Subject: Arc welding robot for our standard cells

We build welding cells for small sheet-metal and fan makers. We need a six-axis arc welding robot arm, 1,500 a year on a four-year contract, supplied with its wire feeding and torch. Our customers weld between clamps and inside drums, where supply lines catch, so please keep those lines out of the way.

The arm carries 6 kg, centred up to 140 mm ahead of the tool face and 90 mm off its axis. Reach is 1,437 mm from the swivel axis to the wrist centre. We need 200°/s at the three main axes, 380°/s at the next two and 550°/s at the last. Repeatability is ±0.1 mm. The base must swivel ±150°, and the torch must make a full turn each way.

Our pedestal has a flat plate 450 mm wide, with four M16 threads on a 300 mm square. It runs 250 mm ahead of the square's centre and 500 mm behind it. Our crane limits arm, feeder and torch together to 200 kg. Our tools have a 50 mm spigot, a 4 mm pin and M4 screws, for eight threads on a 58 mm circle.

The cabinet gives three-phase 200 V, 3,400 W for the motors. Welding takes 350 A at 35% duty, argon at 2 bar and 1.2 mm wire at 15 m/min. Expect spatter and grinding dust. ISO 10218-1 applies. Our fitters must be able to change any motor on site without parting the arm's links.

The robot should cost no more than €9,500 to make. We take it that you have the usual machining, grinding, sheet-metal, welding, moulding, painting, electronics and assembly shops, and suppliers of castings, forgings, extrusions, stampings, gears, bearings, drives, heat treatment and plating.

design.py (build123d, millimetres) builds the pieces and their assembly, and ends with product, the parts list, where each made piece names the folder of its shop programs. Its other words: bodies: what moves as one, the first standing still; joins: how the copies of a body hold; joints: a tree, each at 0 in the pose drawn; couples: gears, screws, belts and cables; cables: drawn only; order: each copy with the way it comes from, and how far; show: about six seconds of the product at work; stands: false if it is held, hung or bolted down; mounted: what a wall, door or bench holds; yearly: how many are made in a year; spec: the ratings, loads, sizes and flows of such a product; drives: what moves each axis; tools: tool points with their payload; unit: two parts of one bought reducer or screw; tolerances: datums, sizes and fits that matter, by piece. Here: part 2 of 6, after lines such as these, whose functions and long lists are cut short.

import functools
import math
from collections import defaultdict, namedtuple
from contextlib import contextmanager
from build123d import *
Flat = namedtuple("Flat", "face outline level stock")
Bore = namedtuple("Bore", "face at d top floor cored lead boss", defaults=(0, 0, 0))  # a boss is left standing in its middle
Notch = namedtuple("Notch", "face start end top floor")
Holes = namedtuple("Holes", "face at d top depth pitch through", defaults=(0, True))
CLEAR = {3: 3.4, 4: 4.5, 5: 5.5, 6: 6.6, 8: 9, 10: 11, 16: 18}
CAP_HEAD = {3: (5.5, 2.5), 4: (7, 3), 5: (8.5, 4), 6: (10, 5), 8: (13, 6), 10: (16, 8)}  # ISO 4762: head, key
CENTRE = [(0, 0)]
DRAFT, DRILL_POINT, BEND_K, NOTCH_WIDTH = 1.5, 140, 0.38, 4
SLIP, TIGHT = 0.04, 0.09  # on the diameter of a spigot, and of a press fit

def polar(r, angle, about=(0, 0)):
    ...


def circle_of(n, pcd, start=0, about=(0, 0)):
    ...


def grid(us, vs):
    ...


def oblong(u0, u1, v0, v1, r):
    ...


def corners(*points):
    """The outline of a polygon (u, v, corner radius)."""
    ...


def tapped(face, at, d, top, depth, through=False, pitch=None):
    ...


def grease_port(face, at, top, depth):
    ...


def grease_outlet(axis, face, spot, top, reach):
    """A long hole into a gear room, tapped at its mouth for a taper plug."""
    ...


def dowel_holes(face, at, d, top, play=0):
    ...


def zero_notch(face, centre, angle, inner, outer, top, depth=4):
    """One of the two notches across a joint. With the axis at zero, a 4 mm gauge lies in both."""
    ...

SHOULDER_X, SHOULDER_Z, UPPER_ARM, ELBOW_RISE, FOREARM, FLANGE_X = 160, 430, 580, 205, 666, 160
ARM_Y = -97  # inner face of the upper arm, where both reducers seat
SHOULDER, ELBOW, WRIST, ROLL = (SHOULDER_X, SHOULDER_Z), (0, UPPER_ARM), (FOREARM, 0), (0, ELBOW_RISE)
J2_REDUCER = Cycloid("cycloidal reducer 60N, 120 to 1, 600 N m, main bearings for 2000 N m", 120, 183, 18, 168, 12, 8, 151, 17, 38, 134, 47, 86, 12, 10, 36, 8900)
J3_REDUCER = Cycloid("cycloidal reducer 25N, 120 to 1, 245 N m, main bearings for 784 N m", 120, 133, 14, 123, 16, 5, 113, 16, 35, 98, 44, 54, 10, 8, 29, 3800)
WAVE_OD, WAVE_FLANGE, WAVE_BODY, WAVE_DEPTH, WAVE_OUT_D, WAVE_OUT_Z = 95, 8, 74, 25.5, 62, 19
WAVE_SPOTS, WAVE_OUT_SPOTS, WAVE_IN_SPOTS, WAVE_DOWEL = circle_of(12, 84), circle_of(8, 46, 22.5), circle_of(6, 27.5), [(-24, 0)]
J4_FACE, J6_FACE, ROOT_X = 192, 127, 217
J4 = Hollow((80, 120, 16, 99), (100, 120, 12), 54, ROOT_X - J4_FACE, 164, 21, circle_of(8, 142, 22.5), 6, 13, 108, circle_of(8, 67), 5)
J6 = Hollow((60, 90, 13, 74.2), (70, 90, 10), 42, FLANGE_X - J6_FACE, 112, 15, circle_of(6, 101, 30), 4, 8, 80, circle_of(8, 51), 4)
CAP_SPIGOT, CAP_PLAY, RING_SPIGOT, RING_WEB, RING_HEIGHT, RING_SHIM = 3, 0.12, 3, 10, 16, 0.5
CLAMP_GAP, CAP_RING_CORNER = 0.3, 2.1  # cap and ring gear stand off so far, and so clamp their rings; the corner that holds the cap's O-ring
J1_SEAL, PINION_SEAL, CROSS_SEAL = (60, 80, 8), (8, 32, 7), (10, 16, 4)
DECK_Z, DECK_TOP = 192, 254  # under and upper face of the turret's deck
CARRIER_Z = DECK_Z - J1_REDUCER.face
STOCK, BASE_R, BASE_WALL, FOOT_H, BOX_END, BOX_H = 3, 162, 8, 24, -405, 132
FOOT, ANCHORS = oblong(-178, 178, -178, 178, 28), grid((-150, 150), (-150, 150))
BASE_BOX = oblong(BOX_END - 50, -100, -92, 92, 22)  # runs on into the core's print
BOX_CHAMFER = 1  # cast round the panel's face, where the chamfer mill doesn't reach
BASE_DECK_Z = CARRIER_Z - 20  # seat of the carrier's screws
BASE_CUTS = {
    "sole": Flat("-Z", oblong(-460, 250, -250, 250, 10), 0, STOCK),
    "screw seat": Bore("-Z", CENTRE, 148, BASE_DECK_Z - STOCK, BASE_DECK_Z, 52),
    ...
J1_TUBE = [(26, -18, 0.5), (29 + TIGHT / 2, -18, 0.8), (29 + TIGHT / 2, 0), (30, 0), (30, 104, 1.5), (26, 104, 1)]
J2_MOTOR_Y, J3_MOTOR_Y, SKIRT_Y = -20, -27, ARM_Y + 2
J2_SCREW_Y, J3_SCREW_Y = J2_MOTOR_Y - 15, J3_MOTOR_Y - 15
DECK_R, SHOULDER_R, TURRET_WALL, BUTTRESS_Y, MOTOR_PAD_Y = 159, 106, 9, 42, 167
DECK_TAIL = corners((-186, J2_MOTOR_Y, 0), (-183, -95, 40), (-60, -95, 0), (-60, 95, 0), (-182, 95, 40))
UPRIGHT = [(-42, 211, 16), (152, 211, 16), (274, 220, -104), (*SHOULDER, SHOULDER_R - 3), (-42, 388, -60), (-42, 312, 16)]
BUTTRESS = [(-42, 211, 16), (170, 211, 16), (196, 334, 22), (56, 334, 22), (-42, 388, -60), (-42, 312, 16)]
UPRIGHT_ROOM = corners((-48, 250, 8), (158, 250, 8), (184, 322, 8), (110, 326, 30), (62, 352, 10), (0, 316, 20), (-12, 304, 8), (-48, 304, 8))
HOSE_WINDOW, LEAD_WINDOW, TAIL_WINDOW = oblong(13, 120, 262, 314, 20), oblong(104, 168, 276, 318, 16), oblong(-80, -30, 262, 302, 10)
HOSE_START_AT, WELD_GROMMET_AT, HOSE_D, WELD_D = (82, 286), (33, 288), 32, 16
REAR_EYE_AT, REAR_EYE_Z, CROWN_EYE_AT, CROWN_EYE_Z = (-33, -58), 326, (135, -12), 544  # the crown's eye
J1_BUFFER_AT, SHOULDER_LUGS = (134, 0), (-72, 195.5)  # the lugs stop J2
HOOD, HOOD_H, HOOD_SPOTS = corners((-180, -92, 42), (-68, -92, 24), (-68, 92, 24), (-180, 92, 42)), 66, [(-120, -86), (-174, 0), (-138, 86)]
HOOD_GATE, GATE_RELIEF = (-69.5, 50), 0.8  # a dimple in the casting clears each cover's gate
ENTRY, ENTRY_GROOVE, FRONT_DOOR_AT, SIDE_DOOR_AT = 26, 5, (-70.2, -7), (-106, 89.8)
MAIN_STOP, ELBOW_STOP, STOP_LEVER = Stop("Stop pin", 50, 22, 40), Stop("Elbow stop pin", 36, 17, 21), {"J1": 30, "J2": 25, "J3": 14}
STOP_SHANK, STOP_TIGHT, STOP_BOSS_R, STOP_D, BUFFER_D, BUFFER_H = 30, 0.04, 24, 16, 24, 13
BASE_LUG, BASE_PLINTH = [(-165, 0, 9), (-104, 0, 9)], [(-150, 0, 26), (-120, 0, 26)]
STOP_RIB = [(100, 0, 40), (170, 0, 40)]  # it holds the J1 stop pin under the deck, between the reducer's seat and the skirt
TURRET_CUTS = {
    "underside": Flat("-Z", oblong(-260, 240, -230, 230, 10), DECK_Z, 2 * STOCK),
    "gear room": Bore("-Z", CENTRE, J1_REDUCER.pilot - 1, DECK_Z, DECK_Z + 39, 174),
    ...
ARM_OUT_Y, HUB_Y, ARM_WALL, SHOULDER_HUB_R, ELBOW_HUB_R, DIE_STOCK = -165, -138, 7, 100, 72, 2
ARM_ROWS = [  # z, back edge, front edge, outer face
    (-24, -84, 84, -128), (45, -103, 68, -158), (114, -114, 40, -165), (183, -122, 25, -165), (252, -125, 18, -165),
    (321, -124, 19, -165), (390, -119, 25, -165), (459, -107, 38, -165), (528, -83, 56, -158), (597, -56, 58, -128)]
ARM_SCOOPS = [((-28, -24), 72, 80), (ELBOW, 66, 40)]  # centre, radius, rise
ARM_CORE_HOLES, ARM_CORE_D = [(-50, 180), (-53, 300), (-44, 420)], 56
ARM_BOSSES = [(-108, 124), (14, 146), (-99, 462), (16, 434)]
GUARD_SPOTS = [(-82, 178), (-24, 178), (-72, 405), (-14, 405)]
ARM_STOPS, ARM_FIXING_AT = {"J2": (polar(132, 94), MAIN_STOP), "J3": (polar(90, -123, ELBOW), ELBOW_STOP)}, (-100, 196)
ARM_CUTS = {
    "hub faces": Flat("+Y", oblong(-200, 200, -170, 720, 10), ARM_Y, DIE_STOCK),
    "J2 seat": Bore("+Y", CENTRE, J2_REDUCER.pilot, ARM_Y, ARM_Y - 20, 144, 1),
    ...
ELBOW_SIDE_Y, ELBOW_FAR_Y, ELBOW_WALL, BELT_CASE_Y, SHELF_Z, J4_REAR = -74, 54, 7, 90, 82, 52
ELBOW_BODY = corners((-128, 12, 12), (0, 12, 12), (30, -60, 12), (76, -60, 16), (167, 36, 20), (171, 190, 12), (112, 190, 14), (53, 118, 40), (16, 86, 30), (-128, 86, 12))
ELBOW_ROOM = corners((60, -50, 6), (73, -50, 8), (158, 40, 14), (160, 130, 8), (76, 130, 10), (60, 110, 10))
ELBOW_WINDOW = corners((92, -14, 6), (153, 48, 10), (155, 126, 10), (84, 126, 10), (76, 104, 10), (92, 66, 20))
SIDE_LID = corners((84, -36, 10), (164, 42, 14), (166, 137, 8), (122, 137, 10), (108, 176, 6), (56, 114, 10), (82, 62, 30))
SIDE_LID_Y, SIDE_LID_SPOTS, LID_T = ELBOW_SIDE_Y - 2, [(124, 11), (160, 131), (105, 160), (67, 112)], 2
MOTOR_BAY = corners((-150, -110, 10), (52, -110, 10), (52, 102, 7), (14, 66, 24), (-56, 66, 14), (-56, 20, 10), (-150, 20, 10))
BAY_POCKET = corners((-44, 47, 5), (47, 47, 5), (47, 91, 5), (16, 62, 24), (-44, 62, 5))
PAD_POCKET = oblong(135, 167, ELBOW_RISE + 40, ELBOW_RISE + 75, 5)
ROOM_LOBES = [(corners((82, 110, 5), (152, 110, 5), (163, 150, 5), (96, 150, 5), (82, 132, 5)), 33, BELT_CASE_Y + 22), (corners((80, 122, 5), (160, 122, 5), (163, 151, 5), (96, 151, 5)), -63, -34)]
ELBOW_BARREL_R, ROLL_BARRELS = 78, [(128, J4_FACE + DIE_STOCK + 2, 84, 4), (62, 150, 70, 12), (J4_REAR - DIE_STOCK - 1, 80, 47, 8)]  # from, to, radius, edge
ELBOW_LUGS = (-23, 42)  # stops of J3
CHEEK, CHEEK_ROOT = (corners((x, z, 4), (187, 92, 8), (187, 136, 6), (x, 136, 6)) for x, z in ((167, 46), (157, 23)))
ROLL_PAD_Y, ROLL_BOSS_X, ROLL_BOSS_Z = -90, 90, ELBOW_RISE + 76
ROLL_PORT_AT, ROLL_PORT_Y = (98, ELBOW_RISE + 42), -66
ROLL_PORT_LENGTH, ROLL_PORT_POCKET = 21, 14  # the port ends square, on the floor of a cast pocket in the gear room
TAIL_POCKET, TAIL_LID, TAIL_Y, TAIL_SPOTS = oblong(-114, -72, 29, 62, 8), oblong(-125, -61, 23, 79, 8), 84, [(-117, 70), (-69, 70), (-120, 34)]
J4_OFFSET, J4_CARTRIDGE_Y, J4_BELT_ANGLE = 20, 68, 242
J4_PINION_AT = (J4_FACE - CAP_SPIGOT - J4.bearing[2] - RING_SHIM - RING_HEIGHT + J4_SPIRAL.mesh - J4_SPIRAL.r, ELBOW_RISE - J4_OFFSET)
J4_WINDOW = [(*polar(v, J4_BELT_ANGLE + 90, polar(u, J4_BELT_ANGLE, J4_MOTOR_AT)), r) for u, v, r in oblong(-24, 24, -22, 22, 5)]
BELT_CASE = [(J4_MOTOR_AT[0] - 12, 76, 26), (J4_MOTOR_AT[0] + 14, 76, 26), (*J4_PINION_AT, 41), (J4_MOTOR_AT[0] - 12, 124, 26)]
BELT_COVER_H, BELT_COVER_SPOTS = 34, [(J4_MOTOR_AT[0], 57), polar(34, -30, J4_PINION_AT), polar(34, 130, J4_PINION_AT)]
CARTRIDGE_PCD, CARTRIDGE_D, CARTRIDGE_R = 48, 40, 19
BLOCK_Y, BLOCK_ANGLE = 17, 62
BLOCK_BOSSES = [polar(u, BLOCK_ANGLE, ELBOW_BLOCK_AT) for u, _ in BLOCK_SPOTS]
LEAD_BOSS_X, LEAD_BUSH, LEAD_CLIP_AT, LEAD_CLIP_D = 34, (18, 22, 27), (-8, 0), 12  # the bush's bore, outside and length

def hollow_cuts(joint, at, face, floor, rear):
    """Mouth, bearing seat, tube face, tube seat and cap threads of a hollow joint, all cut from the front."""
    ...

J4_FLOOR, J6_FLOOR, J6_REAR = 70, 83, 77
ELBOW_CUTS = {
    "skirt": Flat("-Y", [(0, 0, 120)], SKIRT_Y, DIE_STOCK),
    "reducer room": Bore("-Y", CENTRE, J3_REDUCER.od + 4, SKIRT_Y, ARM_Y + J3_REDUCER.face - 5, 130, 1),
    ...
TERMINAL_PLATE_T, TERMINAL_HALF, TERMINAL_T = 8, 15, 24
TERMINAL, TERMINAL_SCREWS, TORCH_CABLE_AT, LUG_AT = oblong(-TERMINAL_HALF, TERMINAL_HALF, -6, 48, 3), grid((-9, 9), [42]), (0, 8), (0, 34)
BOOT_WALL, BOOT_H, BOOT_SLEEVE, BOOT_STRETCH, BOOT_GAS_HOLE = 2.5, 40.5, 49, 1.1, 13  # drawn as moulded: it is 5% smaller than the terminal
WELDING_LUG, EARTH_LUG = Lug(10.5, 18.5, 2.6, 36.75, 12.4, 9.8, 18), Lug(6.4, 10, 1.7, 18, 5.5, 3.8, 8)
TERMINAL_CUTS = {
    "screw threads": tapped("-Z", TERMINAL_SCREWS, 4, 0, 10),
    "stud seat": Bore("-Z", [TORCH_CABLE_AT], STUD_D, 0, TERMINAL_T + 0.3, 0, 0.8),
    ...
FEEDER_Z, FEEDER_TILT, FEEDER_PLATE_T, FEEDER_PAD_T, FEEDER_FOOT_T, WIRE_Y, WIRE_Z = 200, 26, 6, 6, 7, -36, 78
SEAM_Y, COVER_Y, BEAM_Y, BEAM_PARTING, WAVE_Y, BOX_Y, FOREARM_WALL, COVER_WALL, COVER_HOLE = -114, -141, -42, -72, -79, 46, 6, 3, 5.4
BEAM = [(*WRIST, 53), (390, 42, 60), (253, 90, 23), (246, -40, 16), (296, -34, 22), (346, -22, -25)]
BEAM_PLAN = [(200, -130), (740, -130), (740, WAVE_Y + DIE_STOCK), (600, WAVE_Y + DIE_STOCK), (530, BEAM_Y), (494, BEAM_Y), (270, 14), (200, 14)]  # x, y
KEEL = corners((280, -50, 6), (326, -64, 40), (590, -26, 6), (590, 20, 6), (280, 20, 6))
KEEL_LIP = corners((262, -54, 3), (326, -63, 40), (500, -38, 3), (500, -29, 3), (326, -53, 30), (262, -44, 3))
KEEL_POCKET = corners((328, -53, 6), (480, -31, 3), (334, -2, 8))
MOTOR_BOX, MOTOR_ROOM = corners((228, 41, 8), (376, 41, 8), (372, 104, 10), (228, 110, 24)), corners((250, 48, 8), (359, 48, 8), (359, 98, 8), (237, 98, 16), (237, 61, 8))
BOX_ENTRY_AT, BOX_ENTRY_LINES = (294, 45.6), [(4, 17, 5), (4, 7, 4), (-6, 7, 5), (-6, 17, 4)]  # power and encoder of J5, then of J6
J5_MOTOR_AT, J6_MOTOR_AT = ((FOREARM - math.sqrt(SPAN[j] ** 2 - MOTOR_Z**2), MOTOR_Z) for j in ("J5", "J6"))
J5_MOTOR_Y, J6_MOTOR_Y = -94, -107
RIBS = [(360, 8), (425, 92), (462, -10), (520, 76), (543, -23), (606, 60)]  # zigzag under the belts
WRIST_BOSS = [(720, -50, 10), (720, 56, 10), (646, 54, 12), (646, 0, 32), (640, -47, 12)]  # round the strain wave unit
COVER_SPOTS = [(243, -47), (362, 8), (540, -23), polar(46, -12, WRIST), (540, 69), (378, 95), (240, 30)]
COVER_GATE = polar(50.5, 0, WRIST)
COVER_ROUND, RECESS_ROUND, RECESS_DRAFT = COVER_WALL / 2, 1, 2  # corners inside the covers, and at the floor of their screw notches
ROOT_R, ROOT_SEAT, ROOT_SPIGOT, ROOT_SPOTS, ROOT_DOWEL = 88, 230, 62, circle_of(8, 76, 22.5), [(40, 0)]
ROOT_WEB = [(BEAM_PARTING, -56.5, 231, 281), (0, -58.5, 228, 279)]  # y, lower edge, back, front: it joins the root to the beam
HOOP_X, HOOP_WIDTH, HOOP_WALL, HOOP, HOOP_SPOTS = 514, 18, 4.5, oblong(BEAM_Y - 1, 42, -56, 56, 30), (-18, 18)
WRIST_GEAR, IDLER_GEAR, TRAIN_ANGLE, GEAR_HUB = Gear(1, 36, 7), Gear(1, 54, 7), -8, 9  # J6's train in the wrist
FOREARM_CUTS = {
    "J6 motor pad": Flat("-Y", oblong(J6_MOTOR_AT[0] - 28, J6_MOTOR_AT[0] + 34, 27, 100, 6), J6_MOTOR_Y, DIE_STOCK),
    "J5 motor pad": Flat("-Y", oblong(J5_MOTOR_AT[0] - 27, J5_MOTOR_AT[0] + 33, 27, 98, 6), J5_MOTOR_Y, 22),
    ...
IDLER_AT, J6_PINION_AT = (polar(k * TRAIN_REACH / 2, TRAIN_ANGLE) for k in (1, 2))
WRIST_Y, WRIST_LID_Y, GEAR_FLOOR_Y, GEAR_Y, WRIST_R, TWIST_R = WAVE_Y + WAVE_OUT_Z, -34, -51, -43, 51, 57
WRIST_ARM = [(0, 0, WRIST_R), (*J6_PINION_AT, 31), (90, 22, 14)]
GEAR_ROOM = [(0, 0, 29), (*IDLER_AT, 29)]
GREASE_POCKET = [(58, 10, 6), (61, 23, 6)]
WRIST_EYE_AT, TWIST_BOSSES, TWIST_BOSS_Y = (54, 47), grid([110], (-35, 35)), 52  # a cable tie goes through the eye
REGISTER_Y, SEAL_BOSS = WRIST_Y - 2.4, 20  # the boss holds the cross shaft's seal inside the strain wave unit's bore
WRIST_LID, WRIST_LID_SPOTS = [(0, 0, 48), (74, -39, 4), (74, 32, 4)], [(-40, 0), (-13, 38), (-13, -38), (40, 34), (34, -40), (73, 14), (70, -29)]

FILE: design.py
WRIST_CUTS = {
    "skirt": Flat("-Y", [(0, 0, 90)], WRIST_Y - 8, DIE_STOCK),
    "reducer room": Bore("-Y", CENTRE, 92, WRIST_Y - 8, REGISTER_Y, 84),
    "output register": Bore("-Y", CENTRE, WAVE_OUT_D, REGISTER_Y, WRIST_Y, 0, 0.5, SEAL_BOSS),
    "shaft relief": Bore("-Y", CENTRE, 34, WRIST_Y, WRIST_Y + 1.5, boss=SEAL_BOSS),
    "seal seat": Bore("-Y", CENTRE, CROSS_SEAL[1], REGISTER_Y, REGISTER_Y + CROSS_SEAL[2], 0, 0.4),
    "dowel hole": dowel_holes("-Y", WAVE_DOWEL, 4, WRIST_Y),
    "J5 zero notch": zero_notch("-Y", (0, 0), -90, 43, 53, WRIST_Y - 8),
    "cartridge face": Bore("-Y", [J6_PINION_AT], 58, WRIST_Y - DIE_STOCK, WRIST_Y),
    "cartridge seat": Bore("-Y", [J6_PINION_AT], CARTRIDGE_D, WRIST_Y, GEAR_Y + 2, 0, 0.5),
    "pinion way": Bore("-Y", [J6_PINION_AT], 15, GEAR_Y + 2, -26),
    "pinion window": Flat("-Y", [(*J6_PINION_AT, 7), (J6_PINION_AT[0] + 11.7, J6_PINION_AT[1], 8)], GEAR_Y + 7, 5),  # opens the seat's floor to the gear room
    "cartridge threads": tapped("-Y", circle_of(4, CARTRIDGE_PCD, 45 + TRAIN_ANGLE, J6_PINION_AT), 4, WRIST_Y, 8.2),
    "output holes": Holes("-Y", WAVE_OUT_SPOTS, CLEAR[4], WRIST_Y, 11),
    "eye hole": Holes("-Y", [WRIST_EYE_AT], 6.6, WRIST_Y - DIE_STOCK, 31),
    **grease_outlet("train", "-Y", polar(1.5, 45, GREASE_POCKET[1][:2]), WRIST_Y - DIE_STOCK, 16),
    "lid face": Flat("+Y", oblong(-75, 75.5, -75, 75, 11), WRIST_LID_Y, DIE_STOCK),
    "lid step": Flat("+Y", oblong(54, 78.5, -75, 75, 11), WRIST_LID_Y, 46),
    "gear floor": Flat("+Y", GEAR_ROOM, GEAR_FLOOR_Y, WRIST_LID_Y - GEAR_FLOOR_Y),
    "shaft bearing seat": Bore("+Y", CENTRE, 18.99, GEAR_FLOOR_Y, GEAR_Y - GEAR_HUB - 5, 0, 0.3),
    "shaft way": Holes("-Y", CENTRE, 14, WRIST_Y + 1.5, 10),
    "screw seats": Bore("+Y", WAVE_OUT_SPOTS, 8, GEAR_FLOOR_Y, WRIST_Y + 5),
    "pin seat": Bore("+Y", [IDLER_AT], 8, GEAR_FLOOR_Y, GEAR_FLOOR_Y - 7.5),
    "lid threads": tapped("+Y", WRIST_LID_SPOTS, 3, WRIST_LID_Y, 9),
    "plug seat": Bore("+Y", [(98, 0)], 16, TWIST_R + 8, TWIST_R + 2),
    "grease port": grease_port("+Y", [(98, 0)], TWIST_R + 2, 18),
    **hollow_cuts(J6, (0, 0), J6_FACE, J6_FLOOR, J6_REAR - 1),
    "J6 zero notch": zero_notch("+X", (0, 0), 90, 58, 67, J6_FACE, 6),
    **grease_outlet("J6", "+Z", (0, GEAR_Y - 1), WRIST_R, 24),
}
CROSS_SHAFT = [(0, -1.5), (6.25, -1.5, 0.3), (6.25, 0), (5.005, 0), (5.005, 21), (4.8, 22), (4.8, 68.5, 0.3), (3.995, 68.5), (3.995, 93, 0.5), (0, 93)]
IDLER_PIN = [(0, -7), (4.015, -7, 0.5), (4.015, 0), (5.2, 0), (5.2, 2), (3.995, 2), (3.995, 9.5, 0.4), (0, 9.5)]
CLIP_GROOVE = (7.6, 7, 0.9)  # DIN 471 for 8: diameter, from, width
FLANGE_SPOTS, FLANGE_PIN_AT, FLANGE_OUTER, FLANGE_INNER = circle_of(8, 58), polar(29, 22.5), 68, 50  # hollow tool flange

# ---------------------------------------------------------------- torch: x along J6
MOUNT_Z, MOUNT_END, MOUNT_FLOOR, MOUNT_HALF = -28, FLANGE_X + 58, FLANGE_X + 12, 32
MOUNT, MOUNT_POCKET, MOUNT_SPIGOT = oblong(-MOUNT_HALF, MOUNT_HALF, MOUNT_Z, 44, 6), oblong(-14, 14, -14, 39, 6.5), 4
MOUNT_SPOTS, HOLDER_SPOTS, CLAMP_SPOTS = FLANGE_SPOTS[1::2], grid((176, 208), (-10, 10)), grid([196], (4, 30))
INSULATOR, INSULATOR_T = oblong(166, MOUNT_END, -31, 31, 4), 6
HOLDER, HOLDER_PINS_AT, HOLDER_PIN = oblong(166, 304, -28, 28, 6), grid((174, 210), [0]), (6, 24)  # it bears 390 N at the nozzle; two ceramic pins locate it
HOLDER_T, SENSOR_H, SENSOR, SENSOR_SPOTS = 8, 12, oblong(250, 302, -24, 24, 8), grid((260, 292), (-15, 15))
HOLDER_Z = MOUNT_Z - INSULATOR_T - HOLDER_T
# Screws through live pieces bear on a large steel washer over a glass-epoxy bush, with 30 MPa. By thread: the washer's bore, outside and thickness, and the sleeve's length
INSULATED, BUSH_FLANGE = {5: (5.3, 15, 1.2, HOLDER_T - 0.5), 6: (6.4, 18, 1.6, FEEDER_FOOT_T - 0.5)}, 2
MOUNT_CUTS = {
    "pocket": Flat("+X", MOUNT_POCKET, MOUNT_FLOOR, MOUNT_END - MOUNT_FLOOR),
    "screw seats": Bore("+X", MOUNT_SPOTS, 7.5, MOUNT_END, MOUNT_FLOOR + 6),
    "cable way": Bore("-X", CENTRE, 24, FLANGE_X - MOUNT_SPIGOT, MOUNT_FLOOR + 0.5),
    "flange holes": Holes("-X", MOUNT_SPOTS, CLEAR[4], FLANGE_X, 18),
    "pin hole": Holes("-X", [FLANGE_PIN_AT], 4.1, FLANGE_X, 5, 0, False),
    "clamp holes": Holes("-Y", CLAMP_SPOTS, CLEAR[8], -MOUNT_HALF, 18),
    "side threads": tapped("-Y", [(166, 24), (166, 35), (212, 35)], 3, -MOUNT_HALF, 7),  # for the user's lead clips; screws keep spatter out
    "holder threads": tapped("-Z", HOLDER_SPOTS, 5, MOUNT_Z, 10),
    "dowel holes": Holes("-Z", HOLDER_PINS_AT, HOLDER_PIN[0] + 0.02, MOUNT_Z, HOLDER_PIN[1] - HOLDER_T - INSULATOR_T + 1, 0, False),
}
HOLDER_CUTS = {name: Holes("+Z", spots, d, HOLDER_T, HOLDER_T + 2) for name, spots, d in (
    ("bush holes", HOLDER_SPOTS, 7.2), ("sensor holes", SENSOR_SPOTS, CLEAR[5]), ("dowel holes", HOLDER_PINS_AT, HOLDER_PIN[0] + 0.05))}
TORCH_Z, TORCH_INLET_Z, TORCH_TOP, TORCH_NOSE = -86, -70, 180, 380
TORCH_ROWS = [  # x, half width, from and to in z
    (TORCH_TOP, 19, -88, -55), (196, 26, -95, -53), (250, 30, -108, -51), (310, 29, -110, -48), (348, 23, -108, -60), (TORCH_NOSE, 18, -104, -68)]
NECK_D, NECK_WALL, NECK_SOCKET, NECK_RUN, NECK_R, NECK_BEND, NECK_END, NECK_THREAD, NECK_TAPPED, NECK_JACKET = 20, 4, 36, 56, 80, 22, 26, 14, 21, 1
NECK_KEYWAY = Notch("+Y", (-NECK_SOCKET - 3, 0), (6 - NECK_SOCKET, 0), NECK_D / 2, NECK_D / 2 - 2)
NECK_NOSE, NECK_NOSE_D, NECK_LEAD_ANGLE, NECK_LEAD_R = 8, 19, 20, 1  # the nose takes the keyway through the O-ring without touching it; lead-ins to ISO 3601-2
NECK_LEAD = (NECK_D - NECK_NOSE_D) / 2 / math.tan(math.radians(NECK_LEAD_ANGLE))
NECK_RING_X, NECK_CLAMP_X, NECK_SCREW_AT, TORCH_GAS_X = TORCH_NOSE - 24, TORCH_NOSE - 20, (TORCH_NOSE - 9, TORCH_Z - 14.5), 328
TIP_BODY = [(2.5, -18), (7, -18, 1.4), (7, -4), (5.6, -4), (5.6, 0), (9, 0), (9, 4), (5.25, 4), (5.25, 6), (6, 6), (6, 25), (5.25, 26), (5.25, 38, 0.5), (2.5, 38)]
TIP_THREAD, GAS_HOLE, TIP_FLATS = tapped("+Z", CENTRE, 6, 38, 7.5), (2.5, 28.5), 16  # the cross holes' diameter and height; across the collar's flats
NOZZLE_BUSH = [(6, 0), (9.2, 0), (9.2, -4), (11, -4), (11, 2.8), (8.25, 2.8), (8.25, 5), (9, 5), (9, 23, 0.7), (6, 23)]  # its skirt covers the tip body's collar
DIFFUSER, DIFFUSER_HOLES = [(6, 0), (8.4, 0), (8.4, 4), (7, 4), (7, 11, 0.5), (5.35, 11), (5.35, 9), (6, 9)], (8, 2.2, 6.5)  # count, diameter, height
NOZZLE = [(8.5, 0), (11, 0), (11, 40), (8.5, 58), (7, 58), (7, 52), (8, 44), (8, 24), (8.5, 24)]
BUSH_THREAD, NOZZLE_THREAD = tapped("+Z", CENTRE, 12, 23, 25, pitch=1), tapped("-Z", CENTRE, 18, 0, 22, pitch=1)  # nozzle and bush screw off by hand; the nozzle's step clamps the diffuser
STICK_OUT = 78  # from the neck's end to the arc


# ---------------------------------------------------------------- sketches and features
def direction(face):
    return Vector(*[(face[1] == a) * (1 if face[0] == "+" else -1) for a in "XYZ"])


def point(face, spot, level):
    xyz = list(spot[:2])
    xyz.insert("XYZ".index(face[-1]), level)
    return Vector(*xyz)


def seat(face, spot=(0, 0), level=0, spin=0):
    """A place on a face, with z looking out of it."""
    return Plane(point(face, spot, level), (0, 1, 0) if face[1] == "X" else (1, 0, 0), direction(face)).location * Rot(0, 0, spin)


def up(z):
    return Pos(0, 0, z)


def arcs(outline, inset=0):
    """Start, middle, end and radius of each bend of an outline."""
    rings = [(Vector(u, v), r - inset) for u, v, r in outline]
    normals = [math.atan2((b - a).Y, (b - a).X) - math.acos((ra - rb) / (b - a).length) for (a, ra), (b, rb) in zip(rings, rings[1:] + rings[:1])]
    out = []
    for (centre, r), before, after in zip(rings, normals[-1:] + normals[:-1], normals):
        turn = (after - before) % math.tau if r > 0 else -((before - after) % math.tau)
        out.append((*[polar(r, math.degrees(before + turn * f), tuple(centre)) for f in (0, 0.5, 1)], r))
    return out


def rim(outline, axis="Z", level=0, inset=0):
    if len(outline) == 1:
        return Wire.make_circle(outline[0][2] - inset, Plane(seat("+" + axis, outline[0], level, 250)))
    bends, edges = [(*[point(axis, p, level) for p in bend[:3]], bend[3]) for bend in arcs(outline, inset)], []
    for (start, middle, end, r), following in zip(bends, bends[1:] + bends[:1]):
        if abs(r) > 1e-6:
            edges.append(Edge.make_three_point_arc(start, middle, end))
        edges.append(Edge.make_line(end, following[0]))
    return Wire(edges)


def sketch(outline, axis="Z", level=0, inset=0):
    return Face(rim(outline, axis, level, inset))


def prism(outline, axis, start, end, inset=0):
    return Solid.extrude(sketch(outline, axis, start, inset), direction("+" + axis) * (end - start))


def drafted(outline, start, end, edge=0, inset=0, draft=DRAFT, axis="Y"):
    """An outline drawn from one level to another with draft, its far edge rounded."""
    solid = Solid.make_loft([rim(outline, axis, start, inset), rim(outline, axis, end, inset + abs(end - start) * math.tan(math.radians(draft)))], True)
    far = solid.faces().sort_by(Axis((0, 0, 0), direction("+" + axis)))[-1 if end > start else 0]
    return solid.fillet(edge, far.edges()) if edge else solid


def two_sided(outline, low, parting, high, edge=0, inset=0):
    """A body with draft both ways from a parting across y."""
    return drafted(outline, parting, low, edge, inset) + drafted(outline, parting, high, edge, inset)


def sharp(points):
    return [(u, v, 0) for u, v in points]


def roof(start, end, axis, parting=0, reach=400, draft=DRAFT):
    """The room between two levels of x or z, which narrows by the draft to both sides of a parting across y."""
    fall = reach * math.tan(math.radians(draft))
    points = [(start, parting), (start + fall, parting - reach), (end - fall, parting - reach), (end, parting), (end - fall, parting + reach), (start + fall, parting + reach)]
    return prism(sharp(points), "Z", -600, 600) if axis == "X" else prism(sharp([p[::-1] for p in points]), "X", -600, 600)


def barrel(start, end, r, edge, at=(0, 0)):
    """A cast drum along x, parted at y = 0."""
    drum = (prism([(*at, r)], "X", start - 1, end + 1) & roof(start, end, "X", reach=r + 5)).solid()
    return drum.fillet(edge, drum.edges().filter_by(GeomType.LINE, reverse=True)) if edge else drum


def broken(section):
    """A section with its chamfers drawn out."""
    out = []
    for before, p, after in zip(section[-1:] + section[:-1], section, section[1:] + section[:1]):
        here = Vector(*p[:2])
        out += [tuple(here + (Vector(*q[:2]) - here).normalized() * p[2])[:2] for q in (before, after)] if len(p) > 2 else [p]
    return out


def half_section(section):
    return Face(Wire.make_polygon([(r, 0, z) for r, z in broken(section)]))


def round_body(section, face="+Z", spot=(0, 0), level=0):
    return Solid.revolve(half_section(section), 360, Axis.Z).moved(seat(face, spot, level, 250))


def rod(d, axis, spot, start, end):
    return prism([(*spot, d / 2)], axis, start, end)


def drill_depth(holes):
    """How deep the drill's full diameter goes."""
    if holes.through:
        return holes.depth + 0.5 + 3.5 * holes.pitch
    return holes.depth + 2 * holes.pitch


def cuts(*features):
    """What the machines take away for these flats, notches, bores and holes."""
    out = []
    for f in features:
        way = 1 if f.face[0] == "+" else -1
        if isinstance(f, Flat):
            out.append(prism(f.outline, f.face[1], f.level, f.level + way * (f.stock + 0.5)))
            continue
        if isinstance(f, Notch):
            out.append(prism([(*end, NOTCH_WIDTH / 2) for end in (f.start, f.end)], f.face[1], f.floor, f.top + way * 0.5))
            continue
        r = f.d / 2
        if isinstance(f, Bore):
            depth = abs(f.top - f.floor)
            section = [(f.boss / 2, 0), (f.boss / 2, -depth), (r, -depth)] + ([(r, -f.lead), (r + f.lead, 0)] if f.lead else [(r, 0)])
        else:
            core, depth, thread = r - f.pitch / 2, drill_depth(f), f.depth + 2 * f.pitch * f.through
            section = [(0, 0), (0, -depth - core / math.tan(math.radians(DRILL_POINT / 2))), (core, -depth)] + [(core, -thread), (r, -thread)] * bool(f.pitch) + [(r, 0)]
        out += [round_body(section, f.face, spot, f.top) for spot in f.at]
    return out


def blended(body, other, radius):
    """Two cast bodies as one, with a fillet where they meet."""
    whole = body + other
    return whole.solid().fillet(radius, new_edges(body, other, combined=whole))


def gear_sketch(gear):
    """Involute teeth of 20 degrees, the first on +x."""
    m, n = gear.module, gear.teeth
    base, root, tip = m * n / 2 * math.cos(math.radians(20)), m * (n / 2 - 1.25), m * (n / 2 + 1)
    involute = lambda r: math.degrees(math.tan(a := math.acos(min(base / r, 1))) - a)
    half = lambda r: math.degrees((math.pi / 2 - gear.backlash / m) / n) + involute(m * n / 2) - involute(r)
    low, edges = max(base, root), []
    for k in range(n):
        on = lambda r, side, tooth=k: polar(r, 360 * tooth / n + side * half(r))
        for side in (-1, 1):
            edges.append(Edge.make_three_point_arc(on(low, side), on(m * n / 2, side), on(tip, side)))
            edges += [Edge.make_line(on(root, side), on(low, side))] if low > root else []
        edges += [Edge.make_three_point_arc(on(tip, -1), on(tip, 0), on(tip, 1)), Edge.make_line(on(root, 1), on(root, -1, k + 1))]
    return Face(Wire(edges))


def allowance(angle, radius, thickness):
    return math.radians(abs(angle)) * (radius + BEND_K * thickness)


def fold(bend, thickness):
    """The plane where a bend starts, its axis, and the move of what lies beyond it."""
    along = (Vector(*bend.end) - Vector(*bend.start)).normalized()
    across, width = Vector(0, 0, 1).cross(along), allowance(bend.angle, bend.radius, thickness)
    start = Vector(*bend.start) - across * (width / 2)
    pivot = start + Vector(0, 0, thickness + bend.radius if bend.angle > 0 else -bend.radius)
    move = Pos(pivot) * Location((0, 0, 0), tuple(along), bend.angle) * Pos(-pivot - across * width)
    return Plane(start, along, across), Axis(pivot, along * math.copysign(1, bend.angle)), move


def folded(blank, bends, thickness):
    """A flat blank after its bends, the outermost first."""
    for bend in bends:
        plane, axis, move = fold(bend, thickness)
        stays = blank.split(plane, Keep.BOTTOM)
        flange = blank.split(plane.offset(allowance(bend.angle, bend.radius, thickness)), Keep.TOP)
        edge = min(stays.faces().filter_by(plane), key=lambda f: abs(plane.to_local_coords(f.center()).Z))
        blank = stays.fuse(Solid.revolve(edge, abs(bend.angle), axis), flange.moved(move), tol=1e-4).clean().solid()
    return blank


# ---------------------------------------------------------------- castings: the body as poured, its cores, the piece as machined
@functools.cache
def base_body():
    top = DECK_Z - 2 + STOCK
    drum = drafted([(0, 0, BASE_R)], -STOCK, top, axis="Z")
    box = drafted(BASE_BOX, -STOCK, BOX_H, 10, axis="Z")
    well = drafted([(0, 0, BASE_R - BASE_WALL - 5)], top, CARRIER_Z - 2, 6, axis="Z")
    well -= [drafted([(0, 0, 92)], CARRIER_Z - 3, CARRIER_Z + 6, draft=10, axis="Z"), drafted(BASE_LUG, CARRIER_Z - 3, DECK_Z - STOP_LEVER["J1"] + 2, 2, axis="Z")]
    well -= drafted(BASE_PLINTH, CARRIER_Z - 3, DECK_Z - MAIN_STOP.reach - 3, 2, axis="Z")
    with BuildPart() as body:
        add(blended(drum, box, 8))
        add(drafted(FOOT, -STOCK, FOOT_H + 2, 4, axis="Z"))
        add(well, mode=Mode.SUBTRACT)
    return body.part


@functools.cache
def base_core():
    box = drafted(BASE_BOX, -STOCK, BOX_H, 10, axis="Z")
    poured = box.split(Plane.YZ.offset(BOX_END - STOCK))
    poured = poured.chamfer(STOCK + BOX_CHAMFER, None, poured.faces().sort_by(Axis.X)[0].edges().sort_by(Axis.Z)[1:])
    with BuildPart() as core:
        add(drafted([(0, 0, BASE_R - BASE_WALL)], -STOCK, BASE_DECK_Z + 5, 10, axis="Z"))
        add(drafted([(0, 0, 74)], BASE_DECK_Z + 6, BASE_DECK_Z - STOCK, draft=15, axis="Z"), mode=Mode.SUBTRACT)
        add(drafted(oblong(BOX_END + 14, -100, -84, 84, 12), BASE_WALL, BOX_H - BASE_WALL, 6, axis="Z"))
        add(prism(oblong(-68, 68, 18, 114, 12), "X", BOX_END - 10, BOX_END + 30))
        add(box - poured)
        add(rod(52, "Z", (0, 0), BASE_DECK_Z - 10, CARRIER_Z + 6))
    return core.part


def machined(body, cores, features):
    with BuildPart() as piece:
        add(body)
        add(cores, mode=Mode.SUBTRACT)
        add(cuts(*features.values()), mode=Mode.SUBTRACT)
    return piece.part


def make_base():
    return machined(base_body(), [base_core()], BASE_CUTS)


@functools.cache
def turret_body():
    parting, low, high = J2_MOTOR_Y, DECK_Z - 2 * STOCK, DECK_TOP + 5
    slab = roof(low, high, "Z", parting, draft=1.1)
    deck = (prism([(0, 0, DECK_R)], "Z", low - 1, high + 1) & slab).solid()
    with BuildPart() as body:
        with BuildSketch(Plane.XY.offset(low - 1)):  # the deck's tail and the J1 motor's pad
            add(sketch(DECK_TAIL))
            add(sketch(corners((-64, 100, 0), (64, 100, 0), (60, MOTOR_PAD_Y, 12), (-60, MOTOR_PAD_Y, 12))))
        extrude(amount=high - low + 2)
        add(slab, mode=Mode.INTERSECT)
        add(deck.fillet(11, [edge for edge in deck.edges().filter_by(GeomType.ELLIPSE) if edge.center().Z > DECK_Z]))
        add(drafted(UPRIGHT, parting, SKIRT_Y + 4, 9))
        add(drafted(BUTTRESS, parting, BUTTRESS_Y, 12))
        add(two_sided([(*SHOULDER, SHOULDER_R)], SKIRT_Y - STOCK, parting, parting + STOCK))
        add(two_sided(oblong(SHOULDER_X - 18, SHOULDER_X + 18, SHOULDER_Z + 80, SHOULDER_Z + 112, 4), SKIRT_Y + 6, parting, parting + STOCK, 2))  # pad on the crown
        add([drafted([(*polar(r, a, SHOULDER), 10) for r in (108, 136)], parting, SKIRT_Y + 2, 2) for a in SHOULDER_LUGS])
        add(two_sided(oblong(CROWN_EYE_AT[0] - 21, CROWN_EYE_AT[0] + 21, SHOULDER_Z + 76, CROWN_EYE_Z + 2.5, 4), -48, parting, CROWN_EYE_AT[1] + 21, 3))  # boss of the crown's eye
        add(drafted([(*SHOULDER, 90)], SKIRT_Y - STOCK, ARM_Y + J2_REDUCER.face - 8, 4), mode=Mode.SUBTRACT)
    return body.part


@functools.cache
def turret_core():
    low = DECK_Z - 10
    hollow = drafted([(0, 0, DECK_R - TURRET_WALL)], low, DECK_TOP - 13, 6, axis="Z") + drafted(oblong(-174, -100, -84, 84, 34), low, DECK_TOP - 13, 6, axis="Z")
    hollow -= [drafted(solid, DECK_TOP, low - 1, axis="Z") for solid in ([(0, 0, 116)], oblong(-58, 58, 80, 180, 8), STOP_RIB)]
    with BuildPart() as core:
        revolve(half_section([(0, low), (88, low), (87, DECK_Z + 36, 3), (33, DECK_Z + 36), (33, DECK_TOP + 4), (0, DECK_TOP + 4)]), Axis.Z)
        add(hollow)
        add(turret_prints())
        add(two_sided(UPRIGHT_ROOM, SKIRT_Y + 4 + TURRET_WALL, J2_MOTOR_Y, BUTTRESS_Y - TURRET_WALL + 1, 5))
    return core.part


def turret_prints():
    """What carries the turret's core: a slab under the deck, and the three cable windows."""
    slab = (two_sided(oblong(-180, 156, DECK_Z - 45, DECK_Z + 10, 12), -156, J2_MOTOR_Y, 156) - roof(DECK_Z - 2 * STOCK, DECK_TOP + 5, "Z", J2_MOTOR_Y, draft=1.1)).solid()
    return [slab, drafted(HOSE_WINDOW, J2_MOTOR_Y, SKIRT_Y - 16), drafted(LEAD_WINDOW, J2_MOTOR_Y, BUTTRESS_Y + 20), two_sided(TAIL_WINDOW, -42, J2_MOTOR_Y, 26, 5)]


def make_turret():
    return machined(turret_body(), [turret_core()], TURRET_CUTS)


def arm_beam(wall=0):
    """The curved beam: a box section with a broad chamfer along its outer front edge."""
    sections = []
    for z, back, front, outer in ARM_ROWS:
        inner, r = ARM_Y - 1 - wall, 5 * bool(wall)
        sections.append(rim(corners((back + wall, inner, r), (back + wall + 2, outer + wall, 12 - wall), (front - 34, outer + wall, 14),
                                    (front - wall - 2, outer + wall + (ARM_Y - outer - 24) * 0.36, 10 - wall), (front - wall, inner, r)), "Z", z))
    return Solid.make_loft(sections)


def scoops(wall=0):
    """The dished run-outs of the beam round its hubs."""
    return [round_body([(0, 0), (r, 0), (r + rise * 1.5, rise), (0, rise)], "-Y", at, HUB_Y + 1.2 * wall) for at, r, rise in ARM_SCOOPS]


@functools.cache
def upper_arm_body():
    face = ARM_Y - 1
    with BuildPart() as body:
        add(arm_beam())
        add([drafted([(0, 0, SHOULDER_HUB_R)], face, HUB_Y - 1, 16), drafted([(*ELBOW, ELBOW_HUB_R)], face, HUB_Y - 1, 11)])
        add(scoops(), mode=Mode.SUBTRACT)
        add([drafted([(*at, 11)], face, ARM_OUT_Y - 3 - DIE_STOCK) for at in ARM_BOSSES])
        add([drafted([(*at, 9)], ARM_OUT_Y + 10, ARM_OUT_Y - 3 - DIE_STOCK, draft=5) for at in GUARD_SPOTS])
        for at, r in (((0, 0), SHOULDER_HUB_R - 2), (ELBOW, ELBOW_HUB_R - 2), *[(at, STOP_BOSS_R) for at, _ in ARM_STOPS.values()]):  # raised seats
            add(drafted([(*at, r)], face, ARM_Y + DIE_STOCK, draft=10))
        add(upper_arm_pockets(), mode=Mode.SUBTRACT)
    return body.part


def upper_arm_pockets():
    hubs = [drafted([(*at, r.pilot / 2 - 2.5)], ARM_Y + DIE_STOCK, HUB_Y + 13, 5, draft=2) for at, r in (((0, 0), J2_REDUCER), (ELBOW, J3_REDUCER))]
    return hubs + [drafted([(*at, STOP_SHANK / 2 - DIE_STOCK)], ARM_Y + DIE_STOCK, ARM_Y - stop.depth + DIE_STOCK, 3) for at, stop in ARM_STOPS.values()]


@functools.cache
def upper_arm_core():
    with BuildPart() as core:
        add(arm_beam(ARM_WALL))
        add(prism(oblong(-150, 100, 46, UPPER_ARM - 44, 0), "Y", -200, 0), mode=Mode.INTERSECT)
        add([rod(2 * SHOULDER_HUB_R - 12, "Y", (0, 0), -200, 0), rod(2 * ELBOW_HUB_R - 4, "Y", ELBOW, -200, 0)], mode=Mode.SUBTRACT)
        add(scoops(ARM_WALL), mode=Mode.SUBTRACT)
        add([rod(2 * STOP_BOSS_R, "Y", at, -200, 0) for at, _ in ARM_STOPS.values()], mode=Mode.SUBTRACT)  # the stops' bosses join both walls
        add([rod(20, "Y", at, -200, ARM_OUT_Y + 16) for at in ARM_BOSSES], mode=Mode.SUBTRACT)
        add([rod(ARM_CORE_D, "Y", at, ARM_Y - 20, ARM_Y + 24) for at in ARM_CORE_HOLES])
    return core.part


def make_upper_arm():
    return machined(upper_arm_body(), [upper_arm_core()], ARM_CUTS)


@functools.cache
def elbow_pockets():
    """What the upper die forms: the J3 motor's bay, the tail's pocket, and the well for the roll pinion."""
    floor, well = J3_MOTOR_Y + DIE_STOCK, J4_CARTRIDGE_Y + DIE_STOCK
    with BuildPart() as bay:
        add(drafted(MOTOR_BAY, 130, floor, inset=-3))
        add([drafted(BAY_POCKET, floor, -50, 3), drafted([(0, 0, 32.5)], floor, J3_SCREW_Y + DIE_STOCK, 2)])
    return [bay.part, drafted(TAIL_POCKET, TAIL_Y + DIE_STOCK, ELBOW_SIDE_Y + 12, 3), drafted([(*J4_PINION_AT, 27)], BELT_CASE_Y + DIE_STOCK, well, 2) + drafted([(*J4_PINION_AT, 17.5)], well, 61, 2)]

@functools.cache
def elbow_body():
    carrier = ARM_Y + J3_REDUCER.face
    with BuildPart() as body:
        add(two_sided(ELBOW_BODY, ELBOW_SIDE_Y, 0, ELBOW_FAR_Y, 5))
        add(two_sided(oblong(140, 188, 92, 160, 8), -56, 0, 52, 5))  # chin under the roll housing
        add([two_sided(CHEEK_ROOT, ELBOW_SIDE_Y - 1, 0, 47, 1), drafted(CHEEK, 0, SKIRT_Y + 1, 1)])  # it shields the hose's end
        add(two_sided(oblong(ROLL_BOSS_X - 14, ROLL_BOSS_X + 14, ELBOW_RISE + 60, ROLL_BOSS_Z + DIE_STOCK, 4), -14, 0, 14, 2))  # boss for a conduit support
        for sizes in ROLL_BARRELS:
            add(barrel(*sizes, ROLL))
        add(two_sided(oblong(129, 172, ELBOW_RISE + 60, ELBOW_RISE + 98, 5), -30, 0, 30, 3))  # pad for fittings
        add(drafted([(*ROLL_PORT_AT, 12)], -10, ROLL_PORT_Y - DIE_STOCK, 3))
        add(drafted(oblong(158, J4_FACE + DIE_STOCK, ELBOW_RISE - 18, ELBOW_RISE + 33, 4), -60, ROLL_PAD_Y, 2))  # zeroing pad
        add(two_sided(oblong(LEAD_BOSS_X, 70, 96, 133, 4), -32, 0, 5, 2))  # boss of the lead hole
        add(drafted([(0, 0, ELBOW_BARREL_R)], 0, SKIRT_Y - DIE_STOCK))
        add([drafted([(*polar(60, a), 11), (*polar(90, a), 9)], ELBOW_SIDE_Y + 8, ARM_Y + STOP_LEVER["J3"] - 1, 1) for a in ELBOW_LUGS])
        add(drafted(SIDE_LID, 0, SIDE_LID_Y - DIE_STOCK, inset=-2))
        add([drafted(BELT_CASE, 0, BELT_CASE_Y + DIE_STOCK, inset=-2.4), drafted(TAIL_LID, 0, TAIL_Y + DIE_STOCK, inset=-2.4)])
        add(elbow_pockets(), mode=Mode.SUBTRACT)
        add(drafted([(0, 0, 66)], SKIRT_Y - DIE_STOCK, carrier - 7, 3) + drafted([(0, 0, 46.5)], carrier - 8, carrier - DIE_STOCK), mode=Mode.SUBTRACT)
    return body.part


def gear_core(joint, at, face, floor, rear):
    """The core of a hollow joint's gear room, with a print at each end."""
    r, neck = joint.ring_d / 2 + 2.5, joint.bore / 2 - 2
    return round_body([(0, rear), (neck, rear), (neck, floor + DIE_STOCK), (r, floor + DIE_STOCK, 3), (r, face + 35), (0, face + 35)], "+X", at)


@functools.cache
def elbow_cores():
    with BuildPart() as room:
        add(two_sided(ELBOW_ROOM, -50, 0, ELBOW_FAR_Y - ELBOW_WALL, 4))
        add(prism(ELBOW_WINDOW, "Y", SIDE_LID_Y - 25, -30))
        add(prism(J4_WINDOW, "Y", 0, BELT_CASE_Y + 22))
        for outline, start, end in ROOM_LOBES:
            add(prism(outline, "Y", start, end))
        add([drafted([(*at, 8)], ELBOW_FAR_Y, BLOCK_Y, 1, draft=2) for at in BLOCK_BOSSES], mode=Mode.SUBTRACT)
    with BuildPart() as gears:
        add([gear_core(J4, ROLL, J4_FACE, J4_FLOOR, J4_REAR - 30), two_sided(PAD_POCKET, -24, 0, 24, 3)])
        add(drafted([(*ROLL_PORT_AT, ROLL_PORT_POCKET / 2)], -20, ROLL_PORT_Y + ROLL_PORT_LENGTH))
    return [room.part, gears.part]


def make_elbow_housing():
    return machined(elbow_body(), elbow_cores(), ELBOW_CUTS)


def beam_plan(wall=0):
    return prism(sharp([(x, y - wall) for x, y in BEAM_PLAN]), "Z", -150, 150)


@functools.cache
def forearm_pocket():
    """The belts' room, open toward the cover, less its pads, bosses and ribs."""
    with BuildPart() as pocket:
        add(drafted(BEAM, SEAM_Y, BEAM_Y - FOREARM_WALL, 3, FOREARM_WALL + 1))
        add(beam_plan(FOREARM_WALL + 1), mode=Mode.INTERSECT)
        add(drafted(WRIST_BOSS, BEAM_Y, -100), mode=Mode.SUBTRACT)
        add(drafted(oblong(220, J6_MOTOR_AT[0] + 29, 32, 125, 6), BEAM_Y, J6_MOTOR_Y - DIE_STOCK), mode=Mode.SUBTRACT)
        add(drafted(oblong(280, J5_MOTOR_AT[0] + 33, 33, 125, 6), BEAM_Y, J5_MOTOR_Y - DIE_STOCK), mode=Mode.SUBTRACT)
        add([drafted([(*at, 8)], BEAM_Y, SEAM_Y - 1) for at in COVER_SPOTS], mode=Mode.SUBTRACT)
        add([drafted([(HOOP_X, z, 7)], BEAM_Y, BEAM_Y - 16, 3) for z in HOOP_SPOTS], mode=Mode.SUBTRACT)
        for k, (a, b) in enumerate(zip(RIBS, RIBS[1:])):
            add(drafted([(a[0] + 3, a[1], 3.5), (b[0] - 3, b[1], 3.5)], BEAM_Y, -99), mode=Mode.SUBTRACT)
        add([drafted([(*WRIST, 35)], -105, WAVE_Y + DIE_STOCK), drafted([(*COVER_GATE, 5)], SEAM_Y, SEAM_Y + GATE_RELIEF, draft=20)])
    return pocket.part


@functools.cache
def forearm_motor_room():
    """The wrist motors' room, open toward its lid, with their windows and the notch for their leads."""
    with BuildPart() as room:
        add(drafted(MOTOR_ROOM, 100, -84, 2, -1, draft=1.1))
        add([drafted(oblong(x - 24, x + 24, z - 22, z + 21.5, 4), -80, y - DIE_STOCK) for (x, z), y in ((J5_MOTOR_AT, J5_MOTOR_Y), (J6_MOTOR_AT, J6_MOTOR_Y))])
        add(drafted(oblong(BOX_ENTRY_AT[0] - ENTRY / 2, BOX_ENTRY_AT[0] + ENTRY / 2, 36, 60, 2), BOX_Y + DIE_STOCK, BOX_Y - ENTRY + 0.4, draft=1.1))
    return room.part


@functools.cache
def forearm_body():
    with BuildPart() as body:
        add(two_sided(BEAM, SEAM_Y, BEAM_PARTING, BEAM_Y))
        add([drafted(KEEL, BEAM_PARTING, BEAM_Y), drafted(KEEL_LIP, BEAM_PARTING, 16, draft=1.1)])
        add(beam_plan(), mode=Mode.INTERSECT)
        add(drafted(MOTOR_BOX, BEAM_PARTING, BOX_Y + DIE_STOCK, draft=1.1))
        add(drafted(oblong(280, 290, 100, 110.5, 3.5), BEAM_PARTING, BOX_Y - 6, draft=1.1))  # rib across the box
        add(roof(ROOT_SEAT, 800, "X"), mode=Mode.INTERSECT)
        add(barrel(ROOT_X - 2 * DIE_STOCK - 1, ROOT_SEAT + 4, ROOT_R, 3))
        add(round_body([(0, ROOT_SEAT), (81, ROOT_SEAT), (79, 256, 5), (52, 274), (0, 278)], "+X"))
        loft([sketch(sharp([(back, low), (front - 5, low), (front, 0), (front - 4, 50), (back, 50)]), "Y", y) for y, low, back, front in ROOT_WEB], ruled=True)
        add([forearm_pocket(), forearm_motor_room(), drafted(KEEL_POCKET, BEAM_Y + 1, BEAM_PARTING + 7, 2)], mode=Mode.SUBTRACT)
    return body.part


def forearm_core():
    floor = ROOT_SEAT + DIE_STOCK
    with BuildPart() as core:
        add(round_body([(0, floor), (73, floor, 3), (72, 251, 3), (44.5, 269), (0, 269)], "+X"))
        add(prism(oblong(BEAM_Y + 1, 100, -100, 39, 3), "X", floor, 270), mode=Mode.INTERSECT)
        add(round_body([(0, ROOT_X - 45), (24, ROOT_X - 45), (24, floor), (44.5, floor), (44.5, 282), (0, 282)], "+X"))
    return core.part


def make_forearm():
    return machined(forearm_body(), [forearm_core()], FOREARM_CUTS)


def wrist_pocket():
    face, floor = WRIST_LID_Y + DIE_STOCK, GEAR_FLOOR_Y + DIE_STOCK
    return drafted(GEAR_ROOM, face, floor, 3, 1.5) + drafted(GREASE_POCKET, face, floor + 1, 2)


def twist_back():
    """What lies ahead of the twist housing's back, which leans by the draft."""
    return prism(sharp([(J6_REAR - 5, -110), (300, -110), (300, 110), (J6_REAR + 7, 110)]), "Z", -150, 150)


@functools.cache
def wrist_body():
    parting, mouth = WRIST_LID_Y + DIE_STOCK, J6_FACE + 2 * DIE_STOCK
    with BuildPart() as body:
        add(barrel(J6_REAR - 10, mouth, TWIST_R, 0))
        add(twist_back(), mode=Mode.INTERSECT)
        fillet(body.faces().sort_by(Axis.X)[0].edges(), 5)
        add(two_sided(oblong(88, mouth - 0.5, 40, TWIST_R + 7, 4), -11, 0, 11, 2))  # zeroing pad
        add([drafted([(98, 0, 12)], 0, TWIST_R + 4, 1), drafted([(*WRIST_EYE_AT, 8)], parting, WRIST_Y - DIE_STOCK)])
        add([drafted(oblong(x - 10, x + 10, z - 7, z + 7, 4), 0, TWIST_BOSS_Y, 1) for x, z in TWIST_BOSSES])
        add([drafted(WRIST_ARM, parting, WRIST_Y - DIE_STOCK), drafted([(0, 0, WRIST_R - 1)], WRIST_Y - DIE_STOCK, WRIST_Y - 8 - DIE_STOCK)])
        add([wrist_pocket(), drafted([(0, 0, 43)], WRIST_Y - 8 - DIE_STOCK, REGISTER_Y - 1.5, 2, draft=3)], mode=Mode.SUBTRACT)
        add(drafted([(*J6_PINION_AT, CARTRIDGE_D / 2 - DIE_STOCK)], WRIST_Y - DIE_STOCK, GEAR_Y - 4, 2, draft=3), mode=Mode.SUBTRACT)
    return body.part


def wrist_core():
    return gear_core(J6, (0, 0), J6_FACE, J6_FLOOR, J6_REAR - 0.5)


def make_wrist_body():
    return machined(wrist_body(), [wrist_core()], WRIST_CUTS)


# ---------------------------------------------------------------- moulded covers: the outer body, or with a wall the room inside
def screw_notches(outline, spots, start, way, wall, axis):
    """A notch that runs out to the rim over each screw."""
    edge, floor, height, out = rim(outline), start + way * (COVER_WALL - wall * 1.5), 80, []
    flare = height * math.tan(math.radians(RECESS_DRAFT))
    for spot in spots:
        here = Vector(*spot)
        far = here + (edge.closest_points(Vertex(*spot, 0))[0] - here).normalized() * 14
        out.append(drafted([(*spot, 5), (far.X, far.Y, 7)], floor + way * height, floor, RECESS_ROUND, -wall - flare, RECESS_DRAFT, axis))
    return out


@functools.cache
def forearm_cover_body(wall=0):
    top = COVER_Y + wall
    with BuildPart() as body:
        add(drafted(BEAM, SEAM_Y, top, 9 - wall, 1 + wall, draft=6))
        add(prism(sharp([(top - 1, 36), (top - 1, 125), (top + 7, 125)]), "X", 200, 400) & prism(sharp([(200, top - 1), (394 + wall / 3, top - 1), (370 + wall / 3, top + 9), (200, top + 9)]), "Z", 0, 130), mode=Mode.SUBTRACT)  # name facet
        add(drafted(corners((190, -90, 12), (380, -90, 12), (368, 8, 12), (190, 38, 12)), top - 1, top + 6, inset=-wall / 2, draft=40), mode=Mode.SUBTRACT)  # step down to the tab
        add(drafted(corners((403, 38, 3), (637, -3, 3), (639, 11, 3), (405, 52, 3)), top - 0.5, top + 0.8, inset=-0.4 * wall, draft=45), mode=Mode.SUBTRACT)  # sunk strip
        add(screw_notches(BEAM, COVER_SPOTS, SEAM_Y, -1, wall, "Y"), mode=Mode.SUBTRACT)
    return body.part


@functools.cache
def belt_cover_body(wall=0):
    with BuildPart() as body:
        add(drafted(BELT_CASE, BELT_CASE_Y, BELT_CASE_Y + BELT_COVER_H - wall, 8 - wall, wall, draft=3))
        add(screw_notches(BELT_CASE, BELT_COVER_SPOTS, BELT_CASE_Y, 1, wall, "Y"), mode=Mode.SUBTRACT)
    return body.part


@functools.cache
def hood_body(wall=0):
    top = DECK_TOP + HOOD_H
    with BuildPart() as body:
        add(drafted(HOOD, DECK_TOP, top + 20, inset=wall, draft=3, axis="Z"))
        add(rod(2 * (230 - wall), "Y", (-78, top - 230), -120, 120), mode=Mode.INTERSECT)  # the crown falls to the rear
        fillet(body.faces().sort_by(Axis.Z)[-1].edges(), 15 - wall)
        add(screw_notches(HOOD, HOOD_SPOTS, DECK_TOP, 1, wall, "Z"), mode=Mode.SUBTRACT)
    return body.part


def cover_pins(spots, start, way, axis):
    return [drafted([(*spot, COVER_HOLE / 2)], start, start + way * COVER_WALL, axis=axis) for spot in spots]


def cover_inside(body, face, level):
    """The room under a cover's wall, with all its corners rounded."""
    with BuildPart() as room:
        add(body(COVER_WALL + COVER_ROUND))
        offset(amount=COVER_ROUND, kind=Kind.ARC)
        split(bisect_by=Plane(seat(face, level=level)))
    return room.part


def forearm_cover_room():
    return [cover_inside(forearm_cover_body, "-Y", SEAM_Y), *cover_pins(COVER_SPOTS, SEAM_Y, -1, "Y")]


def belt_cover_room():
    return [cover_inside(belt_cover_body, "+Y", BELT_CASE_Y), *cover_pins(BELT_COVER_SPOTS, BELT_CASE_Y, 1, "Y")]


def hood_room():
    """With a door in front and one at the side, each a little smaller than its grommet."""
    half, top = ENTRY / 2, DECK_TOP + ENTRY - 0.4
    door = lambda u: corners((u - half + 0.1, DECK_TOP, 0), (u + half - 0.1, DECK_TOP, 0), (u + half - 1, top, 1), (u - half + 1, top, 1))
    doors = [prism(door(FRONT_DOOR_AT[1]), "X", -80, -60), prism(door(SIDE_DOOR_AT[0]), "Y", 78, 100)]
    return [cover_inside(hood_body, "+Z", DECK_TOP), *[(way & hood_body()).solid() for way in doors], *cover_pins(HOOD_SPOTS, DECK_TOP, 1, "Z")]


def shell_of(body, room):
    with BuildPart() as cover:
        add(body)
        for part in room:
            add(part, mode=Mode.SUBTRACT)
    return cover.part


def make_forearm_cover():
    return shell_of(forearm_cover_body(), forearm_cover_room())


def make_belt_cover():
    return shell_of(belt_cover_body(), belt_cover_room())


def make_turret_hood():
    return shell_of(hood_body(), hood_room())


def hoop_body(wall=0):
    """Drawn along z, with draft both ways from its middle."""
    return Compound([drafted(HOOP, 0, way * HOOP_WIDTH / 2, inset=wall, draft=-1 if wall else 1, axis="Z") for way in (-1, 1)])


def hoop_holes():
    return [rod(CLEAR[4], "X", (v, 0), BEAM_Y - 3, BEAM_Y + HOOP_WALL + 1) for v in HOOP_SPOTS]


def make_cable_hoop():
    with BuildPart() as hoop:
        add(hoop_body().solids())
        add(hoop_body(HOOP_WALL).solids(), mode=Mode.SUBTRACT)
        add(box(BEAM_Y - 1, BEAM_Y, -25, 25, -HOOP_WIDTH / 2, HOOP_WIDTH / 2))  # flat foot
        add(hoop_holes(), mode=Mode.SUBTRACT)
    return hoop.part


def boot_cup(wall=0):
    """Outside it has draft; inside it hugs the terminal."""
    return drafted(TERMINAL, 0, BOOT_H - wall, 1, BOOT_STRETCH, 0, "Z") if wall else drafted(TERMINAL, 0, BOOT_H, 3, BOOT_STRETCH - BOOT_WALL, 0.5, "Z")


def boot_sleeve(wall=0):
    return rod(WELD_D - BOOT_STRETCH + 2 * (BOOT_WALL - wall), "X", (LUG_AT[1], TERMINAL_T + WELDING_LUG.tube / 2), TERMINAL_HALF - 3, BOOT_SLEEVE)


def boot_gas_hole(reach=6):
    return rod(BOOT_GAS_HOLE, "X", TERMINAL_CUTS["gas port"].at[0], -TERMINAL_HALF - reach, 1 - TERMINAL_HALF)


def make_terminal_boot():
    return shell_of(boot_cup() + boot_sleeve(), [boot_cup(BOOT_WALL), boot_sleeve(BOOT_WALL), boot_gas_hole()])


# ---------------------------------------------------------------- turned pieces
def turned(section, *features):
    with BuildPart() as piece:
        revolve(half_section(section), Axis.Z)
        for feature in features:
            add(cuts(feature), mode=Mode.SUBTRACT)
    return piece.part


def make_swivel_tube():
    return turned(J1_TUBE)


def stop_section(stop):
    shank, neck, shoulder = (STOP_SHANK + STOP_TIGHT) / 2, stop.neck / 2, stop.reach - BUFFER_H
    return [(0, -stop.depth), (shank, -stop.depth, 1), (shank, 0), (neck, 0, 1), (neck, shoulder), (STOP_D / 2, shoulder), (STOP_D / 2, stop.reach, 0.8), (0, stop.reach)]


def make_stop_pin():
    return turned(stop_section(MAIN_STOP))


def make_elbow_stop_pin():
    return turned(stop_section(ELBOW_STOP))


def cap_section(joint):
    """It clamps the bearing's outer ring and carries the seal."""
    lip, spigot, seal, floor = joint.bearing[3] / 2 + 2.5, (joint.bearing[1] - CAP_PLAY) / 2, joint.seal[1] / 2, joint.cap_h - joint.seal[2]
    return [(lip, -CAP_SPIGOT), (spigot, -CAP_SPIGOT, 0.5), (spigot, CLAMP_GAP), (joint.cap_d / 2, CLAMP_GAP, 0.8), (joint.cap_d / 2, joint.cap_h, 1), (seal, joint.cap_h, 0.8), (seal, floor), (lip, floor)]


def cap_cuts(joint):
    return {"screw holes": Holes("+Z", joint.cap_spots, CLEAR[joint.cap_screw], joint.cap_h, joint.cap_h),
            "screw seats": Bore("+Z", joint.cap_spots, CAP_HEAD[joint.cap_screw][0] + 0.5, joint.cap_h, joint.cap_seat)}


def make_roll_cap():
    return turned(cap_section(J4), *cap_cuts(J4).values())


def make_twist_cap():
    return turned(cap_section(J6), *cap_cuts(J6).values())


def bearing_back(joint):
    return -CAP_SPIGOT - joint.bearing[2]


def shaft_section(joint, nose):
    """Bearing seat, shoulder and seal land of a hollow shaft. It ends short of the ring gear, which clamps the inner ring."""
    rear, seat_r, shoulder = bearing_back(joint) + RING_SPIGOT + CLAMP_GAP, joint.bearing[0] / 2 - 0.005, joint.bearing[3] / 2 - 2.1
    return [(joint.bore / 2, rear, 1), (seat_r, rear, 0.6), (seat_r, -CAP_SPIGOT), (shoulder, -CAP_SPIGOT), *nose]


def ring_threads(joint):
    return tapped("-Z", joint.ring_spots, joint.ring_screw, bearing_back(joint) + RING_SPIGOT + CLAMP_GAP, 9)


ROLL_SHAFT = shaft_section(J4, [(J4.seal[0] / 2, 0), (J4.seal[0] / 2, J4.nose, 1), (ROOT_SPIGOT / 2 - SLIP / 2, J4.nose), (ROOT_SPIGOT / 2 - SLIP / 2, J4.nose + 4, 0.6), (J4.bore / 2, J4.nose + 4, 1)])
ROLL_SHAFT_CUTS = {"ring gear threads": ring_threads(J4), "forearm threads": tapped("+Z", ROOT_SPOTS, 6, J4.nose, 14), "dowel hole": dowel_holes("+Z", ROOT_DOWEL, 6, J4.nose)}
TOOL_FLANGE = shaft_section(J6, [(J6.seal[0] / 2, J6.nose - 7), (FLANGE_OUTER / 2, J6.nose - 6), (FLANGE_OUTER / 2, J6.nose, 0.5), (FLANGE_INNER / 2, J6.nose, 0.5), (FLANGE_INNER / 2, J6.nose - 5), (J6.bore / 2, J6.nose - 5, 1)])
TOOL_FLANGE_CUTS = {"ring gear threads": ring_threads(J6), "tool threads": tapped("+Z", FLANGE_SPOTS, 4, J6.nose, 9), "pin hole": Holes("+Z", [FLANGE_PIN_AT], 4, J6.nose, 6, 0, False),
                    "zero notch": zero_notch("+Z", (0, 0), 90, FLANGE_OUTER / 2, 39, J6.nose)}


def make_roll_shaft():
    return turned(ROLL_SHAFT, *ROLL_SHAFT_CUTS.values())


def make_tool_flange():
    return turned(TOOL_FLANGE, *TOOL_FLANGE_CUTS.values())
